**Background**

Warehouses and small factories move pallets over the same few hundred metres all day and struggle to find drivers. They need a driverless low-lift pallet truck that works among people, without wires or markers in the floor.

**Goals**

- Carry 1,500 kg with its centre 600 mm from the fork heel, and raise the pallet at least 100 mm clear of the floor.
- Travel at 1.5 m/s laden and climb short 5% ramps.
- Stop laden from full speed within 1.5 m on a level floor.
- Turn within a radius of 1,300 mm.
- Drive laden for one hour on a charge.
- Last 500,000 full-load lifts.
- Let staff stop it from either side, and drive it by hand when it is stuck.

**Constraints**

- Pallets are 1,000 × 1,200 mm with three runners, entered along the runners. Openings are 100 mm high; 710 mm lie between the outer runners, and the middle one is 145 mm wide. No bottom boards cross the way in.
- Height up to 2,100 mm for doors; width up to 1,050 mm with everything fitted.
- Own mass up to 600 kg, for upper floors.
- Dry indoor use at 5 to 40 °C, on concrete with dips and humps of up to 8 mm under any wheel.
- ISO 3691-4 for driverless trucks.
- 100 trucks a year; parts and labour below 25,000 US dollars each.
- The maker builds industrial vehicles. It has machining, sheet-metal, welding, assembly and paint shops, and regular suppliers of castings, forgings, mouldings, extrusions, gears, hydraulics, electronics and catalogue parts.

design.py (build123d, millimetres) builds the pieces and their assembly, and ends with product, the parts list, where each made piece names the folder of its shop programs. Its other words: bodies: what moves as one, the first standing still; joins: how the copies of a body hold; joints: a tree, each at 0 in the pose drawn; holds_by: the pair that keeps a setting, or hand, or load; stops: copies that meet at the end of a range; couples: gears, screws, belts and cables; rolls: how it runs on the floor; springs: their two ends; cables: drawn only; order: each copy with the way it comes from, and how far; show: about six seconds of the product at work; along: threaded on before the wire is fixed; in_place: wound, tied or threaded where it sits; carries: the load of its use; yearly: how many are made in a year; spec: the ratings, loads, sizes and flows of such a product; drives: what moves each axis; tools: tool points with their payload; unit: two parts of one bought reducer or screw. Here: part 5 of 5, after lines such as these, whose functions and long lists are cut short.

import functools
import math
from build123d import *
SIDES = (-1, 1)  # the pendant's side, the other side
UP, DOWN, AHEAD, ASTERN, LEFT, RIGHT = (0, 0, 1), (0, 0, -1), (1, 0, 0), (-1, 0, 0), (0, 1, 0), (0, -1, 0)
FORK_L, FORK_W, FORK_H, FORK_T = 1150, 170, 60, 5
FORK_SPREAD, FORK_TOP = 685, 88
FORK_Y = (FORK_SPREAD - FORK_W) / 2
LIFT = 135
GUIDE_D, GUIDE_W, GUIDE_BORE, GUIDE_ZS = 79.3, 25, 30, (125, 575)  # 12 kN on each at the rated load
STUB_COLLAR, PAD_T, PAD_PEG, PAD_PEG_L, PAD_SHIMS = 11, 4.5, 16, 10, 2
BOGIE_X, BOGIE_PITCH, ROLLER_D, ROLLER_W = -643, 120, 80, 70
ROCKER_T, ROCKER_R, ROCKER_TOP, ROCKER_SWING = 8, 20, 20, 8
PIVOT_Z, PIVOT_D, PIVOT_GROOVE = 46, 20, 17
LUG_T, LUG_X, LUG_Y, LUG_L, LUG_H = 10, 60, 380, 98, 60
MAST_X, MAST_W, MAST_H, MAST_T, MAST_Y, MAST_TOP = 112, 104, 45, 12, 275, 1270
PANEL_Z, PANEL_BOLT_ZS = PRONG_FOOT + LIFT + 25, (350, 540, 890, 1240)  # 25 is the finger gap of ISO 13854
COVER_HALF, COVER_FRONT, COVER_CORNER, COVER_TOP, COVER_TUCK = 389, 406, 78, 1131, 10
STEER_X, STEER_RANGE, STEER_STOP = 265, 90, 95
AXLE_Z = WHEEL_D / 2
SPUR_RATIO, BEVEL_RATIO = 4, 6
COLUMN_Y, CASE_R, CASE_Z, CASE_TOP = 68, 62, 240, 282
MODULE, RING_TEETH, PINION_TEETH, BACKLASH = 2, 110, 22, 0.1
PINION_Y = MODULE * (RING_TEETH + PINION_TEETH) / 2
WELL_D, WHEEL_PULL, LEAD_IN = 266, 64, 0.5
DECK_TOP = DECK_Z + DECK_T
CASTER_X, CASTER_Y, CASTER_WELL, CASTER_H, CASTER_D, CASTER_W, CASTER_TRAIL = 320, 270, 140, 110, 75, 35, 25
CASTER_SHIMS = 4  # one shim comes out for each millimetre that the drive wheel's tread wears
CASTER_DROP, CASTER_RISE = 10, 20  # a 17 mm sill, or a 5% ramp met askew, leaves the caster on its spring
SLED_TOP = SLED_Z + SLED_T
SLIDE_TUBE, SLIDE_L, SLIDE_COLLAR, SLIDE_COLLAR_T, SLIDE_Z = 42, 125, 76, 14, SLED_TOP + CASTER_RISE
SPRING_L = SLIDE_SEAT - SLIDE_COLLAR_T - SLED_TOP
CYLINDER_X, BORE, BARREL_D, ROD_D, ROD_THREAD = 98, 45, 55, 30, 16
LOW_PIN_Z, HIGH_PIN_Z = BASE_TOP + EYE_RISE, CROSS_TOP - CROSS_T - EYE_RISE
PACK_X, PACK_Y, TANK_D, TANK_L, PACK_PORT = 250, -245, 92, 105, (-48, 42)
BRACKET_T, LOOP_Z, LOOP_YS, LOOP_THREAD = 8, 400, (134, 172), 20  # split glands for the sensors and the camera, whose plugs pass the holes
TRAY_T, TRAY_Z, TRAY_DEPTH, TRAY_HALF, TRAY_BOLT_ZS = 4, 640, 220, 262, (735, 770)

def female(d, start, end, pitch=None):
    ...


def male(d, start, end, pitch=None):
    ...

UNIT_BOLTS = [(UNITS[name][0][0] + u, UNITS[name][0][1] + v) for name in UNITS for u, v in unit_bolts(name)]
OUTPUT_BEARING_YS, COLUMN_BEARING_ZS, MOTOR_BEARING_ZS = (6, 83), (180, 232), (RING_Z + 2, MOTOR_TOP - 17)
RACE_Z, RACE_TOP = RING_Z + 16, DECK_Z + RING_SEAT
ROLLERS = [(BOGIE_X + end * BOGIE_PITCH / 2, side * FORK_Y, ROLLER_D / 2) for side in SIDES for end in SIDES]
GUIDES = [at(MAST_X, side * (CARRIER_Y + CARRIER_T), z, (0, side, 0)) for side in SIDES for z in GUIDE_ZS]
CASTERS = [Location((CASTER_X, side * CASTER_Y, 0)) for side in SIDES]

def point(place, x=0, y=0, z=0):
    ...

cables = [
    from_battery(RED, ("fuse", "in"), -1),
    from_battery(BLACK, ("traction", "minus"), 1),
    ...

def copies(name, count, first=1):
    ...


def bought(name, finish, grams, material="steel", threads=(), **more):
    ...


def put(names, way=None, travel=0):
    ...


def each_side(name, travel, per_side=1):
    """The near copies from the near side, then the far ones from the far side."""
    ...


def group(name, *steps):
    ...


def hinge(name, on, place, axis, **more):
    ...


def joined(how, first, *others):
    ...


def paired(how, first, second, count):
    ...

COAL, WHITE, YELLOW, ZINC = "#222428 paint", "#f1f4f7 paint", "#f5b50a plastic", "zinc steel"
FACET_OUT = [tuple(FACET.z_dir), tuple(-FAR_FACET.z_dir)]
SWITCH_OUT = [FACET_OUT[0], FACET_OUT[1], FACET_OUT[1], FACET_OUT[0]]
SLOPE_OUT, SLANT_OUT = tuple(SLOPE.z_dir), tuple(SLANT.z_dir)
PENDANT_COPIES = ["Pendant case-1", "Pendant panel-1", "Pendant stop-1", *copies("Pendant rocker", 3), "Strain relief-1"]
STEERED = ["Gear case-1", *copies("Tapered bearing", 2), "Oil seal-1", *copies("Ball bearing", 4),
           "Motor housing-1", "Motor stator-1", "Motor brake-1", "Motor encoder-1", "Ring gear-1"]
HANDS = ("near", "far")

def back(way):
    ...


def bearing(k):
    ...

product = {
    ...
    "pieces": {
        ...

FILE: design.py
        "Board standoff": {"bought": "STANDOFF M3x10"},
        "Console standoff": {"bought": "STANDOFF M5x16"},
        "Cover standoff": {"bought": "STANDOFF M6x6"},
        "Cap buffer": {"bought": "FOOT 12x2"},
        "Signal cable gland": bought("split cable gland M20 x 1.5, for a plugged lead of 6 mm", "grey plastic", 12, "PA6",
                                     [male(LOOP_THREAD, (0, 0, 0), (0, 0, -8), 1.5)]),
        "Cable clip": bought("rubber-lined P-clip DIN 3016, 6 x 15", ZINC, 6, "mild steel S235"),
        "Lamp grommet": bought("rubber grommet 5 x 10, for a 2 mm wall", "black rubber", 1, "rubber EPDM"),
        "Scanner grommet": bought("rubber grommet 16 x 20, for a 5 mm wall", "black rubber", 2, "rubber EPDM"),
        "Deck grommet": bought("split rubber grommet 13 x 28, for a 15 mm wall", "black rubber", 11, "rubber NBR"),
        "Post grommet": bought("rubber grommet 34 x 40, for a 10 mm wall", "black rubber", 6, "rubber EPDM"),
        "Head grommet": bought("rubber grommet 34 x 40, for a 4 mm wall", "black rubber", 4, "rubber EPDM"),
        "Yoke nut": {"bought": "CLINCH M5"},
        "Unit nut": {"bought": "CLINCH M5"},
        "Switch nut": {"bought": "ISO4035 M12x1"},
        "Weld nut": bought("hexagon weld nut DIN 929 M8", "steel", 6, "mild steel S235", [female(8, (0, 0, -0.8), (0, 0, 6.5))]),
        # The truck shakes: every screw, sensor and the rod's head is set with a medium threadlocker
        **{name: {"bought": size, "finish": ZINC} for name, size in {
            "Pivot set screw": "ISO4026 M6x16", "Pin set screw": "ISO4026 M6x16", "Pump screw": "ISO4762 M6x20",
            "Axle screw": "ISO10642 M10x25", "Deck screw": "ISO4762 M10x35", "Guide screw": "ISO4762 M8x20",
            "Platter screw": "ISO7380 M5x12", "Clamp screw": "ISO4762 M5x25", "Pad screw": "ISO10642 M6x16",
            "Pinion set screw": "ISO4026 M5x10", "Caster screw": "ISO4762 M8x30", "Wheel screw": "ISO4762 M10x25", "Ring screw": "ISO4762 M8x30",
            "Steering screw": "ISO4762 M5x20", "Pack screw": "ISO4762 M8x25",
            "Tray screw": "ISO4762 M8x16", "Unit screw": "ISO4762 M5x8", "Board screw": "ISO4762 M3x8",
            "Plate screw": "ISO4762 M6x12", "Top screw": "ISO10642 M8x20", "Panel screw": "ISO7380 M6x10",
            "Post screw": "ISO4762 M8x20", "Mounting bolt": "ISO4017 M6x10",
            "Laser screw": "ISO4762 M4x12", "Camera screw": "ISO10642 M4x10", "Lid screw": "ISO7380 M5x10",
            "Yoke screw": "ISO7380 M5x6", "Lamp screw": "ISO7380 M5x10", "Scanner screw": "ISO10642 M5x10",
            "Hood screw": "ISO7380 M5x10", "Guard screw": "ISO7380 M6x10", "Band screw": "ISO4762 M6x16",
            "Cap screw": "ISO7380 M6x10", "Console screw": "ISO4762 M5x10",
            "Cover screw": "ISO7380 M6x10", "Socket screw": "ISO7380 M5x16"}.items()},
    },
    "bodies": {
        "frame": ["Base plate-1"],
        "carriage": [*copies("Fork", 2), *copies("Fork rib", 4), *copies("Fork doubler", 4), *copies("Duct strip", 2), *copies("Fork nose", 2),
                     *copies("Tip lens", 2), *copies("Tip sensor", 2), "Heel plate-1", "Back rest-1", *copies("Roller plate", 2),
                     *copies("Heel backing", 2), "Pallet camera-1", *copies("Camera screw", 2), "Cable clip-1",
                     "Cross member-1", *copies("Cylinder lug", 2, 3), *copies("Stub axle", 4), *copies("Guide inner ring", 4),
                     *copies("Pad shim", 4 * PAD_SHIMS), *copies("Thrust pad", 4), "Heel sensor-1", "Junction box-1", *copies("Plate screw", 3, 5),
                     "Piston-1", "Piston seal-1", "Guide ring-1", "Piston O-ring-1", "Piston nut-1",
                     "Piston rod-1", "Rod head-1", "Cylinder pin-2", "Pin set screw-2", *copies("Circlip", 2, 3)],
        "steered": [*STEERED, *copies("Pillar", 3), "Lead platter-1", "Lead drum-1", *copies("Platter screw", 3),
                    "Lead clamp-2", *copies("Clamp screw", 2, 3)],
        "drive": ["Output shaft-1", "Wheel rim-1", "Wheel tyre-1", *copies("Wheel screw", 5)],
        "bevel shaft": ["Bevel shaft-1"],
        "rotor": ["Motor rotor-1"],
        "steering pinion": ["Steering shaft-1", "Steering pinion-1", "Pinion set screw-2"],
        "encoder pinion": ["Encoder shaft-1", "Encoder pinion-1", "Pinion set screw-1"],
        **{f"{hand} bogie": [*copies("Rocker", 2, 2 * k + 1), *copies("Rocker bush", 2, 2 * k + 1), *copies("Roller axle", 2, 2 * k + 1),
                             *copies("Bearing inner ring", 4, 4 * k + 1), *copies("Shim ring", 4, 4 * k + 1),
                             *copies("Axle screw", 4, 4 * k + 1)] for k, hand in enumerate(HANDS)},
        **{f"{hand} suspension": [*[f"{name}-{k + 1}" for name in ("Caster carrier", "Caster plate", "Caster rod", "Rod screw", "Shoulder screw")],
                                  *copies("Caster shim", CASTER_SHIMS, CASTER_SHIMS * k + 1), *copies("Caster screw", 4, 4 * k + 1)]
           for k, hand in enumerate(HANDS)},
        **{f"load roller {k}": [f"Roller hub-{k}", f"Roller tyre-{k}", *copies("Bearing outer ring", 2, 2 * k - 1)] for k in range(1, 5)},
        **{f"guide roller {k}": [f"Guide roller-{k}"] for k in range(1, 5)},
        **{f"{hand} caster": [f"Caster fork-{k}"] for k, hand in enumerate(HANDS, 1)},
        **{f"{hand} caster wheel": [f"Caster wheel-{k}"] for k, hand in enumerate(HANDS, 1)},
    },
    "joins": [
        # Chassis: MAG fillet welds; the toes of those between mast and leg are ground. The side plates' butt weld is dressed flush for the hood
        *joined("weld", "Base plate-1", *copies("Leg", 2), *copies("Cylinder lug", 2), *copies("Caster bracket", 2),
                "Drive box-1", "Near side plate-1", "Far side plate-1"),
        *paired("weld", "Leg", "Rocker stop", 2), *paired("weld", "Leg", "Mast channel", 2), *paired("weld", "Mast channel", "Mast cap", 2),
        *paired("weld", "Mast channel", "Mast stay", 2), *paired("weld", "Mast cap", "Lifting lug", 2),
        *joined("weld", "Drive box-1", *copies("Deck boss", 4)),
        *joined("weld", "Drive deck-1", *copies("Steering stop", 2), *copies("Pinion guard", 2)),
        *joined("weld", "Near side plate-1", "Mast channel-1", "Mast cap-1", "Mast stay-1", "Hatch blank-1", *copies("Cover ledge", 2)),
        *joined("weld", "Far side plate-1", "Mast channel-2", "Mast cap-2", "Mast stay-2", "Near side plate-1", *copies("Cover ledge", 2, 3)),
        *joined("weld", "Mast channel-2", "Switch bracket-1"), *joined("weld", "Battery tray-1", "Lead tray-1", *copies("Weld nut", 4)),
        *joined("weld", "Lead platter-1", "Lead drum-1"),
        # Carriage: MAG welds. Ribs and doublers are welded through to the bare heel plate, from both sides, and ground flush; then the
        # channel is sprung over them, clamped and welded through from outside. A copper rod keeps the lead's hole open meanwhile.
        # The noses' butt welds are ground flush; the other seams are fillets
        *joined("weld", "Heel plate-1", *copies("Fork", 2), *copies("Fork rib", 4),
                *copies("Fork doubler", 4), *copies("Heel backing", 2), *copies("Roller plate", 2), "Back rest-1"),
        *paired("weld", "Heel backing", "Roller plate", 2),
        *paired("weld", "Fork rib", "Fork doubler", 4), *paired("weld", "Fork", "Duct strip", 2),
        *joined("weld", "Back rest-1", *copies("Roller plate", 2)),
        *[[f"Fork-{(k + 1) // 2}", f"Fork {bar}-{k}", "weld"] for bar in ("rib", "doubler") for k in range(1, 5)],
        *paired("weld", "Fork", "Fork nose", 2),
        *[[f"Roller plate-{(k + 1) // 2}", f"Stub axle-{k}", "weld"] for k in range(1, 5)],
        *joined("weld", "Cross member-1", *copies("Roller plate", 2), *copies("Cylinder lug", 2, 3)),
        *paired("press", "Stub axle", "Guide inner ring", 4),
        *paired("press", "Stub axle", "Thrust pad", 4), *paired("glue", "Fork nose", "Tip lens", 2),
        # Load rollers and casters
        *paired("press", "Rocker", "Rocker bush", 4),
        *[[f"Caster guide-{(k + 1) // 2}", f"Caster bush-{k}", "press"] for k in range(1, 5)],
        *[[f"Roller hub-{(k + 1) // 2}", f"Bearing outer ring-{k}", "press"] for k in range(1, 9)],
        # Cylinder
        *joined("weld", "Cylinder cap-1", "Cylinder barrel-1"), *joined("press", "Gland-1", "Wiper-1"),
        *[[f"Cylinder pin-{(k + 1) // 2}", f"Circlip-{k}", "snap"] for k in range(1, 5)],
        # Post, head and cap: TIG welds, ground smooth where they show
        *joined("weld", "Post-1", "Post foot-1", "Head floor-1"),
        *joined("weld", "Head cheek-1", "Head floor-1", "Head wrap-1", "Laser shelf-1", *copies("Head spacer", 4)),
        *joined("weld", "Head wrap-1", "Head floor-1"),
        *joined("weld", "Cap top-1", "Cap wall-1", *copies("Cap facet", 2), "Near cap back-1",
                "Far cap back-1", "Collar-1", *copies("Console frame", 2)),
        *joined("weld", "Cap wall-1", *copies("Cap facet", 2)),
        *joined("press", "Head wrap-1", *copies("Yoke nut", 2)), *joined("press", "Band-1", *copies("Cover standoff", 3)),
        *joined("glue", "Band-1", *copies("Cap buffer", 2)),
        *joined("press", "Cap top-1", *copies("Console standoff", 6)),
        *joined("press", "Electrical plate-1", *copies("Board standoff", 4), *copies("Unit nut", len(UNIT_BOLTS))),
        *joined("glue", "Console plate-1", "Screen-1"), *joined("press", "Battery-1", "Battery plug-1"),
        *joined("snap", "Cover-1", *copies("Flush pull", 2)),
        *joined("magnet", "Near side plate-1", "Pendant case-1"),
    ],
    "joints": [
        {"name": "lift", "type": "slide", "on": "frame", "moves": "carriage",
         "at": [CYLINDER_X, 0, HIGH_PIN_Z], "axis": list(UP), "range": [0, LIFT]},
        {"name": "steering", "type": "hinge", "on": "frame", "moves": "steered",
         "at": [STEER_X, 0, RACE_Z], "axis": list(UP), "range": [-STEER_RANGE, STEER_RANGE]},
        hinge("drive", "steered", (STEER_X, 0, AXLE_Z), LEFT),
        hinge("bevel shaft", "steered", (STEER_X, COLUMN_Y, COLUMN_BEARING_ZS[1]), UP),
        hinge("rotor", "steered", (STEER_X, 0, MOTOR_BEARING_ZS[0]), UP),
        hinge("steering pinion", "frame", (STEER_X, PINION_Y, DECK_TOP), UP),
        hinge("encoder pinion", "frame", (STEER_X, -PINION_Y, DECK_TOP), UP),
        # The floor, not a load, sets a bogie's angle: it rocks only over a sill
        *[hinge(f"{hand} bogie", "frame", (BOGIE_X, side * FORK_Y, PIVOT_Z), LEFT, range=[-ROCKER_SWING, ROCKER_SWING], holds_by="load")
          for hand, side in zip(HANDS, SIDES)],
        *[hinge(f"load roller {k + 1}", f"{HANDS[k // 2]} bogie", place, LEFT) for k, place in enumerate(ROLLERS)],
        *[hinge(f"guide roller {k}", "carriage", point(place, z=STUB_COLLAR + GUIDE_W / 2), LEFT) for k, place in enumerate(GUIDES, 1)],
        # The floor holds each caster against its spring, between its stops
        *[{"name": f"{hand} suspension", "type": "slide", "on": "frame", "moves": f"{hand} suspension", "at": list(point(place, z=SLIDE_Z)),
           "axis": list(UP), "range": [-CASTER_DROP, CASTER_RISE], "holds_by": "load"} for hand, place in zip(HANDS, CASTERS)],
        *[hinge(f"{hand} caster", f"{hand} suspension", point(place, z=CASTER_H - 16), UP) for hand, place in zip(HANDS, CASTERS)],
        *[hinge(f"{hand} caster wheel", f"{hand} caster", point(place, -CASTER_TRAIL, 0, CASTER_D / 2), LEFT) for hand, place in zip(HANDS, CASTERS)],
    ],
    "stops": [
        {"joint": "lift", "at": 0, "between": ["Roller plate-1", "Leg-1"]},
        {"joint": "lift", "at": LIFT, "between": ["Piston-1", "Gland-1"]},
        *[{"joint": f"{hand} bogie", "at": end * ROCKER_SWING, "between": [f"Rocker-{2 * k - 1}", f"Rocker stop-{k}"]}
          for k, hand in enumerate(HANDS, 1) for end in SIDES],
        *[{"joint": f"{hand} suspension", "at": end, "between": [f"{moving}-{k}", f"{fixed}-{k}"]} for k, hand in enumerate(HANDS, 1)
          for end, moving, fixed in ((-CASTER_DROP, "Shoulder screw", "Caster bracket"), (CASTER_RISE, "Caster carrier", "Caster guide"))],
    ],
    "springs": [{"copy": f"Caster spring-{k}", "from": ["frame", list(point(place, z=SLED_TOP + SPRING_L))],
                 "to": [f"{hand} suspension", list(point(place, z=SLED_TOP))]} for k, (hand, place) in enumerate(zip(HANDS, CASTERS), 1)],
    "couples": [
        {"follows": "bevel shaft", "drive": "drive", "ratio": BEVEL_RATIO, "between": ["Bevel shaft-1", "Output shaft-1"], "unit": True},
        {"follows": "rotor", "drive": "bevel shaft", "ratio": -SPUR_RATIO, "between": ["Motor rotor-1", "Bevel shaft-1"], "unit": True},
        {"follows": "steering pinion", "drive": "steering", "ratio": -RING_TEETH / PINION_TEETH, "between": ["Steering pinion-1", "Ring gear-1"]},
        {"follows": "encoder pinion", "drive": "steering", "ratio": -RING_TEETH / PINION_TEETH, "between": ["Encoder pinion-1", "Ring gear-1"]},
    ],
    "drives": [
        # A motor of 4.8 N m through 24:1. Laden, it needs 45 N m on the level, 115 while it speeds up and 160 on a ramp of 5%.
        # Its brake gives 2.1 kN at the tyre: the empty truck slows at 3.4 m/s2, and would tip at 4.4; the laden one stops from 1.5 m/s in 1.3 m
        {"joint": "drive", "by": ["Motor stator-1", "Motor rotor-1"], "rated": 105, "peak": 230, "speed": 775, "brake": True},
        # A servo of 1.27 N m through 200:1, limited by its gearhead, whose shaft bears 2.7 kN at the peak. Laden and standing, the tyre takes 65 N m
        {"joint": "steering", "by": ["Steering motor-1", "Steering shaft-1"], "rated": 150, "peak": 280, "speed": 90, "brake": False},
        # The rated load takes 105 bar with friction; the relief valve opens at 115, with 110% of it. Its brake is the pack's check valve
        {"joint": "lift", "by": ["Cylinder barrel-1", "Piston rod-1"], "rated": 17500, "peak": 18300, "speed": 30, "brake": True},
    ],
    "tools": [{"on": "Fork-1", "at": [-600, 0, FORK_TOP], "payload_kg": 1500}],
    "rolls": {"along": list(AHEAD), "driven_by": "drive",
              "wheels": [["drive", "Wheel tyre-1"], *[[f"load roller {k}", f"Roller tyre-{k}"] for k in range(1, 5)],
                         *[[f"{hand} caster wheel", f"Caster wheel-{k}"] for k, hand in enumerate(HANDS, 1)]]},
    "carries": [{"on": copies("Fork", 2), "newtons": 14700}],
    "cables": cables,
    "order": [
        put("Base plate-1"),
        *[put(names, UP, 100) for names in (copies("Leg", 2), copies("Rocker stop", 2), copies("Cylinder lug", 2),
                                            copies("Caster bracket", 2), copies("Mast channel", 2), "Drive box-1")],
        put(copies("Deck boss", 4), UP, 40), put("Switch bracket-1", AHEAD, 50), *each_side("Mast stay", 50), put(copies("Mast cap", 2), UP, 50),
        *[group(f"{hand} side", put(f"{hand.title()} side plate-1"), put(copies("Cover ledge", 2, 2 * k + 1), UP, 40))
          for k, hand in enumerate(HANDS)],
        put("@near side", RIGHT, 450), put("@far side", LEFT, 450),
        put("Hatch blank-1", RIGHT, 20), put(copies("Lifting lug", 2), UP, 50),
        *[group(f"roller {k}", put([f"Roller hub-{k}", f"Roller tyre-{k}"]),
                put(bearing(2 * k - 1), RIGHT, 30), put(f"Roller axle-{k}", LEFT, 100), put(bearing(2 * k), LEFT, 40),
                put(f"Shim ring-{2 * k - 1}", RIGHT, 20), put(f"Shim ring-{2 * k}", LEFT, 20)) for k in range(1, 5)],
        *[group(f"rocker {k}", put(f"Rocker-{k}"), put(f"Rocker bush-{k}", RIGHT if k % 2 else LEFT, 15)) for k in range(1, 5)],
        *[group(f"bogie {k}", put(f"@rocker {2 * k - 1}"),
                *[put(name, LEFT, 30) for name in (f"@roller {2 * k - 1}", f"@roller {2 * k}", f"@rocker {2 * k}")],
                put(copies("Axle screw", 2, 4 * k - 3), RIGHT, 30), put(copies("Axle screw", 2, 4 * k - 1), LEFT, 30)) for k in (1, 2)],
        put("@bogie 1", DOWN, 100), put("@bogie 2", DOWN, 100), *each_side("Pivot pin", 130), put(copies("Pivot set screw", 2), UP, 30),
        *[group(f"caster guide {k}", put(f"Caster guide-{k}"), put(f"Caster bush-{2 * k - 1}", DOWN, 30), put(f"Caster bush-{2 * k}", UP, 30))
          for k in (1, 2)],
        *[group(f"caster slide {k}", put(f"Caster carrier-{k}"), put(f"Caster rod-{k}", UP, 20), put(f"Rod screw-{k}", DOWN, 50)) for k in (1, 2)],
        *[put(f"@caster guide {k}", DOWN, 270) for k in (1, 2)], put(copies("Guide screw", 8), UP, 90), put(copies("Caster spring", 2), DOWN, 190),
        *[put(f"@caster slide {k}", DOWN, 280) for k in (1, 2)], put(copies("Shoulder screw", 2), UP, 130),
        *[put([f"Caster shim-{k}", f"Caster shim-{k + CASTER_SHIMS}"], DOWN, 120) for k in range(CASTER_SHIMS, 0, -1)],
        *[put([f"Caster {part}-{k}" for part in ("plate", "fork", "wheel")], DOWN, 120) for k in (1, 2)], put(copies("Caster screw", 8), DOWN, 130),
        group("steering motor", put(["Steering motor-1", "Steering shaft-1"]),
              put("Steering pinion-1", DOWN, 50), put("Pinion set screw-2", AHEAD, 20)),
        group("angle encoder", put(["Angle encoder-1", "Encoder shaft-1"]), put("Encoder pinion-1", DOWN, 50), put("Pinion set screw-1", ASTERN, 20)),
        group("drum", put("Lead platter-1"), put("Lead drum-1", UP, 30)),
        group("deck", put("Drive deck-1"), put(copies("Steering stop", 2), DOWN, 30), put(copies("Pinion guard", 2), DOWN, 30),
              put([*STEERED, "Output shaft-1", "Bevel shaft-1", "Motor rotor-1", "Ring race-1"], DOWN, 300), put(copies("Ring screw", 8), UP, 40),
              put(["Wheel rim-1", "Wheel tyre-1"], RIGHT, WHEEL_PULL), put(copies("Wheel screw", 5), RIGHT, 40),
              put(copies("Proximity switch", 3), UP, 30), put(copies("Switch nut", 3), UP, 40), put("Deck grommet-1", UP, 25),
              put("@steering motor", UP, 80), put("@angle encoder", UP, 80), put(copies("Steering screw", 8), UP, 30),
              put(copies("Pillar", 3), UP, 20), put("@drum", UP, 30), put(copies("Platter screw", 3), UP, 20)),
        {"put": ["@deck"], "path": [[0, 0, 30], [8, 0, 0], [0, 0, MAST_TOP + LUG_H]]}, put(copies("Deck screw", 4), UP, 50),
        put(copies("Proximity switch", 2, 4), AHEAD, 30), put(copies("Switch nut", 2, 4), AHEAD, 40),
        put(copies("Signal cable gland", 2), AHEAD, 20),
        group("piston", put("Piston-1"), {"put": ["Piston seal-1"], "in_place": "opened"},
              {"put": ["Guide ring-1"], "in_place": "opened"}, put("Piston O-ring-1", UP, 10)),
        group("gland", put("Gland-1"), {"put": ["Gland O-ring-1"], "in_place": "opened"}, put("Wiper-1", UP, 15)),
        group("ram", put("Piston rod-1"), put("@piston", DOWN, 60), put("Piston nut-1", DOWN, 30)),
        group("cylinder", put("Cylinder cap-1"), put("Cylinder barrel-1", UP, 20), put("@ram", UP, 230), put("@gland", UP, 70),
              put("Rod head-1", UP, 30), put("Breather-1", LEFT, 10), put("Bonded seal-1", RIGHT, 10), put("Burst valve-1", RIGHT, 20),
              put("Bonded seal-2", RIGHT, 10), put("Hose end-1", RIGHT, 20)),
        put("@cylinder", UP, 100), put("Cylinder pin-1", LEFT, 110), *each_side("Circlip", 10), put("Pin set screw-1", ASTERN, 30),
        *[group(f"{hand} fork", put(f"Fork-{k}"), put(f"Duct strip-{k}", DOWN, 60), put(f"Fork nose-{k}", ASTERN, 30))
          for k, hand in enumerate(HANDS, 1)],
        group("carriage", put("Heel plate-1"), put(copies("Fork rib", 4), ASTERN, 30), put(copies("Fork doubler", 4), ASTERN, 30),
              *[{"put": [f"@{hand} fork"], "path": [[0, 0, FORK_H], [-30, 0, 0]]} for hand in HANDS],
              put(copies("Heel backing", 2), AHEAD, 30), put(copies("Roller plate", 2), AHEAD, 50), *each_side("Stub axle", 30, 2),
              put("Cross member-1", UP, 180), put(copies("Cylinder lug", 2, 3), DOWN, 30), put("Back rest-1", ASTERN, 60),
              *[put([f"Guide inner ring-{k}", f"Guide roller-{k}"], RIGHT if k < 3 else LEFT, 40) for k in range(1, 5)],
              *[put(f"Pad shim-{k + 1}", RIGHT if k < 2 * PAD_SHIMS else LEFT, 10) for k in range(4 * PAD_SHIMS)], *each_side("Thrust pad", 20, 2),
              put(copies("Tip sensor", 2), AHEAD, 20), put(copies("Tip lens", 2), UP, 10), put("Heel sensor-1", AHEAD, 30),
              put("Junction box-1", AHEAD, 30), put(copies("Plate screw", 2, 5), AHEAD, 20),
              put("Pallet camera-1", AHEAD, 40), put(copies("Camera screw", 2), ASTERN, 20),
              put("Cable clip-1", AHEAD, 20), put("Plate screw-7", AHEAD, 20)),
        put("@carriage", UP, 1350), {"put": ["Cylinder pin-2"], "path": [[0, -130, 0], [75, 0, 0], [0, 0, 200]]},
        put("Circlip-3", RIGHT, 10), put("Circlip-4", LEFT, 10), {"put": ["Pin set screw-2"], "path": [[50, 0, 0], [0, 0, 200]]},
        put("Charge socket-1", RIGHT, 20), put(copies("Socket screw", 2), LEFT, 20),
        group("tray", put("Battery tray-1"), put(copies("Weld nut", 4), DOWN, 10), put("Lead tray-1", DOWN, 20)),
        {"put": ["@tray"], "path": [[0, 0, 2 * TRAY_T], [300, 0, 0]]}, put(copies("Tray screw", 4), AHEAD, 30),
        group("pack", put(["Pump manifold-1", "Oil tank-1", "Pump motor-1"]), put(copies("Pump screw", 2), UP, 30)),
        {"put": ["@pack"], "path": [[0, 0, TANK_L + 2], [300, 0, 0]]},
        *[{"put": names, "path": [[0, 0, 75], [0, side * 25, 0], [300, 0, 0]]}
          for side, names in ((-1, ["Pack screw-1", "Pack screw-3"]), (1, ["Pack screw-2", "Pack screw-4"]),
                              (1, ["Bonded seal-3"]), (1, ["Hose elbow-1"]))],
        group("electrical plate", put("Electrical plate-1"), put(copies("Board standoff", 4), ASTERN, 20),
              put(copies("Unit nut", len(UNIT_BOLTS)), ASTERN, 10), put("IO board-1", AHEAD, 20), put(copies("Board screw", 4), AHEAD, 20),
              put(["Fuse holder-1", "Steering fuse holder-1", *copies("Contactor", 2), "Traction drive-1", "Steering drive-1", "Safety controller-1",
                   "Pump fuse holder-1", "Precharge relay-1", "Computer-1", "Converter-1", "Horn-1"], AHEAD, 30),
              put(copies("Unit screw", len(UNIT_BOLTS)), AHEAD, 20)),
        put("@electrical plate", AHEAD, 300), put(copies("Plate screw", 4), AHEAD, 20),
        put("Lead clamp-1", RIGHT, 20), put(copies("Clamp screw", 2), RIGHT, 30),
        put("Lead clamp-2", AHEAD, 40), put(copies("Clamp screw", 2, 3), AHEAD, 30),
        {"put": ["Battery-1"], "path": [[0, 0, 30], [300, 0, 0]]}, {"put": copies("Tray screw", 4, 5), "path": [[0, 0, 50], [300, 0, 0]]},
        put("Battery plug-1", UP, 25),
        put("Top plate-1", UP, 80), put(copies("Top screw", 4), UP, 30), put("Antenna-1", UP, 20), put("Post grommet-1", UP, 20),
        {"put": ["Rear panel-1"], "path": [[0, 0, LIFT], [-70, 0, 0]]}, put(copies("Panel screw", 2 * len(PANEL_BOLT_ZS)), ASTERN, 20),
        group("head", put("Head cheek-1"), put(copies("Head spacer", 4), LEFT, 20),
              put("Laser shelf-1", LEFT, 20), put("Head floor-1", LEFT, 20), put("Head wrap-1", LEFT, 170)),

        group("post", put("Post foot-1"), put("Post-1", UP, 20), put("@head", UP, 20),
              put(copies("Yoke nut", 2), back(SLANT_OUT), 5), put("Head grommet-1", UP, 15), put("Lamp grommet-1", SLANT_OUT, 10),
              put("Mounting plate-1", AHEAD, 20), put(copies("Mounting bolt", 4), AHEAD, 20),
              put("Navigation laser-1", UP, 80), put(copies("Laser screw", 2), DOWN, 20)),
        put("@post", UP, 30), put(copies("Post screw", 4), UP, 30),
        put("Head lid-1", LEFT, 20), put(copies("Lid screw", 4), LEFT, 20),
        put("Lamp yoke-1", SLANT_OUT, 20), put(copies("Yoke screw", 2), SLANT_OUT, 20),
        put(["Spot lamp-1", "Lamp lens-1"], SLANT_OUT, 60), *each_side("Lamp screw", 20),
        put("Scanner pad-1", UP, 40), put(copies("Pad screw", 4), UP, 30), put("Scanner grommet-1", AHEAD, 15),
        group("scanner", put("Scanner hood-1"), put("Safety scanner-1", AHEAD, 110), put(copies("Scanner screw", 4), ASTERN, 20)),
        put("@scanner", AHEAD, 120), put(copies("Hood screw", 4), AHEAD, 20),
        put("Scanner guard-1", AHEAD, 130), *each_side("Guard screw", 20, 2),
        group("band", put("Band-1"), *[put(f"Cover standoff-{k}", way, 10) for k, way in enumerate((LEFT, ASTERN, RIGHT), 1)],
              put(copies("Cap buffer", 2), AHEAD, 10)),
        put("@band", AHEAD, 300), put(copies("Band screw", 4), AHEAD, 20),
        group("console", put("Console plate-1"), put("Screen-1", back(SLOPE_OUT), 20)),
        group("cap", put("Cap wall-1"), put("Cap top-1", UP, 30), *[put(f"Cap facet-{k}", way, 30) for k, way in enumerate(FACET_OUT, 1)],
              put(["Near cap back-1", "Far cap back-1"], ASTERN, 30),
              put("Collar-1", UP, 30), put("Console frame-1", SLOPE_OUT, 30),
              put("Console frame-2", SLOPE_OUT, 30), put(copies("Console standoff", 6), back(SLOPE_OUT), 25),
              put("@console", SLOPE_OUT, 50), put(copies("Console screw", 6), SLOPE_OUT, 20),
              *[put(name, way, 45) for name, way in zip((*copies("Stop button", 2), "Key switch-1", "Pendant socket-1"), SWITCH_OUT)],
              *[put(f"Panel nut-{k}", back(way), 40) for k, way in enumerate(SWITCH_OUT, 1)]),
        put("@cap", AHEAD, 320), put(copies("Cap screw", 4), UP, 20),
        group("cover", put("Cover-1"), *each_side("Flush pull", 25)),
        {"put": ["@cover"], "path": [[0, 0, COVER_TUCK + 4], [250, 0, 0]]},
        put("Cover screw-1", RIGHT, 20), put("Cover screw-2", AHEAD, 20), put("Cover screw-3", LEFT, 20),
        put([*PENDANT_COPIES, "Coiled cord-1", "Plug ring-1", "Plug body-1"], FACET_OUT[0], 60),
    ],
    "show": [
        {"move": {"drive": -400}, "seconds": 1.5}, {"move": {"lift": LIFT}, "seconds": 1.2}, {"move": {"drive": 0}, "seconds": 1.5},
        {"move": {"steering": STEER_RANGE}, "seconds": 0.6}, {"move": {"steering": -STEER_RANGE}, "seconds": 0.9},
        {"move": {"steering": 0, "lift": 0}, "seconds": 1.2},
    ],
    "spec": {"grams": 520000, "size": [1675, 925, 1860], "volts": 48, "watts": 2700, "loads": [{"in": "Cylinder barrel-1", "bar": 140}]},
}
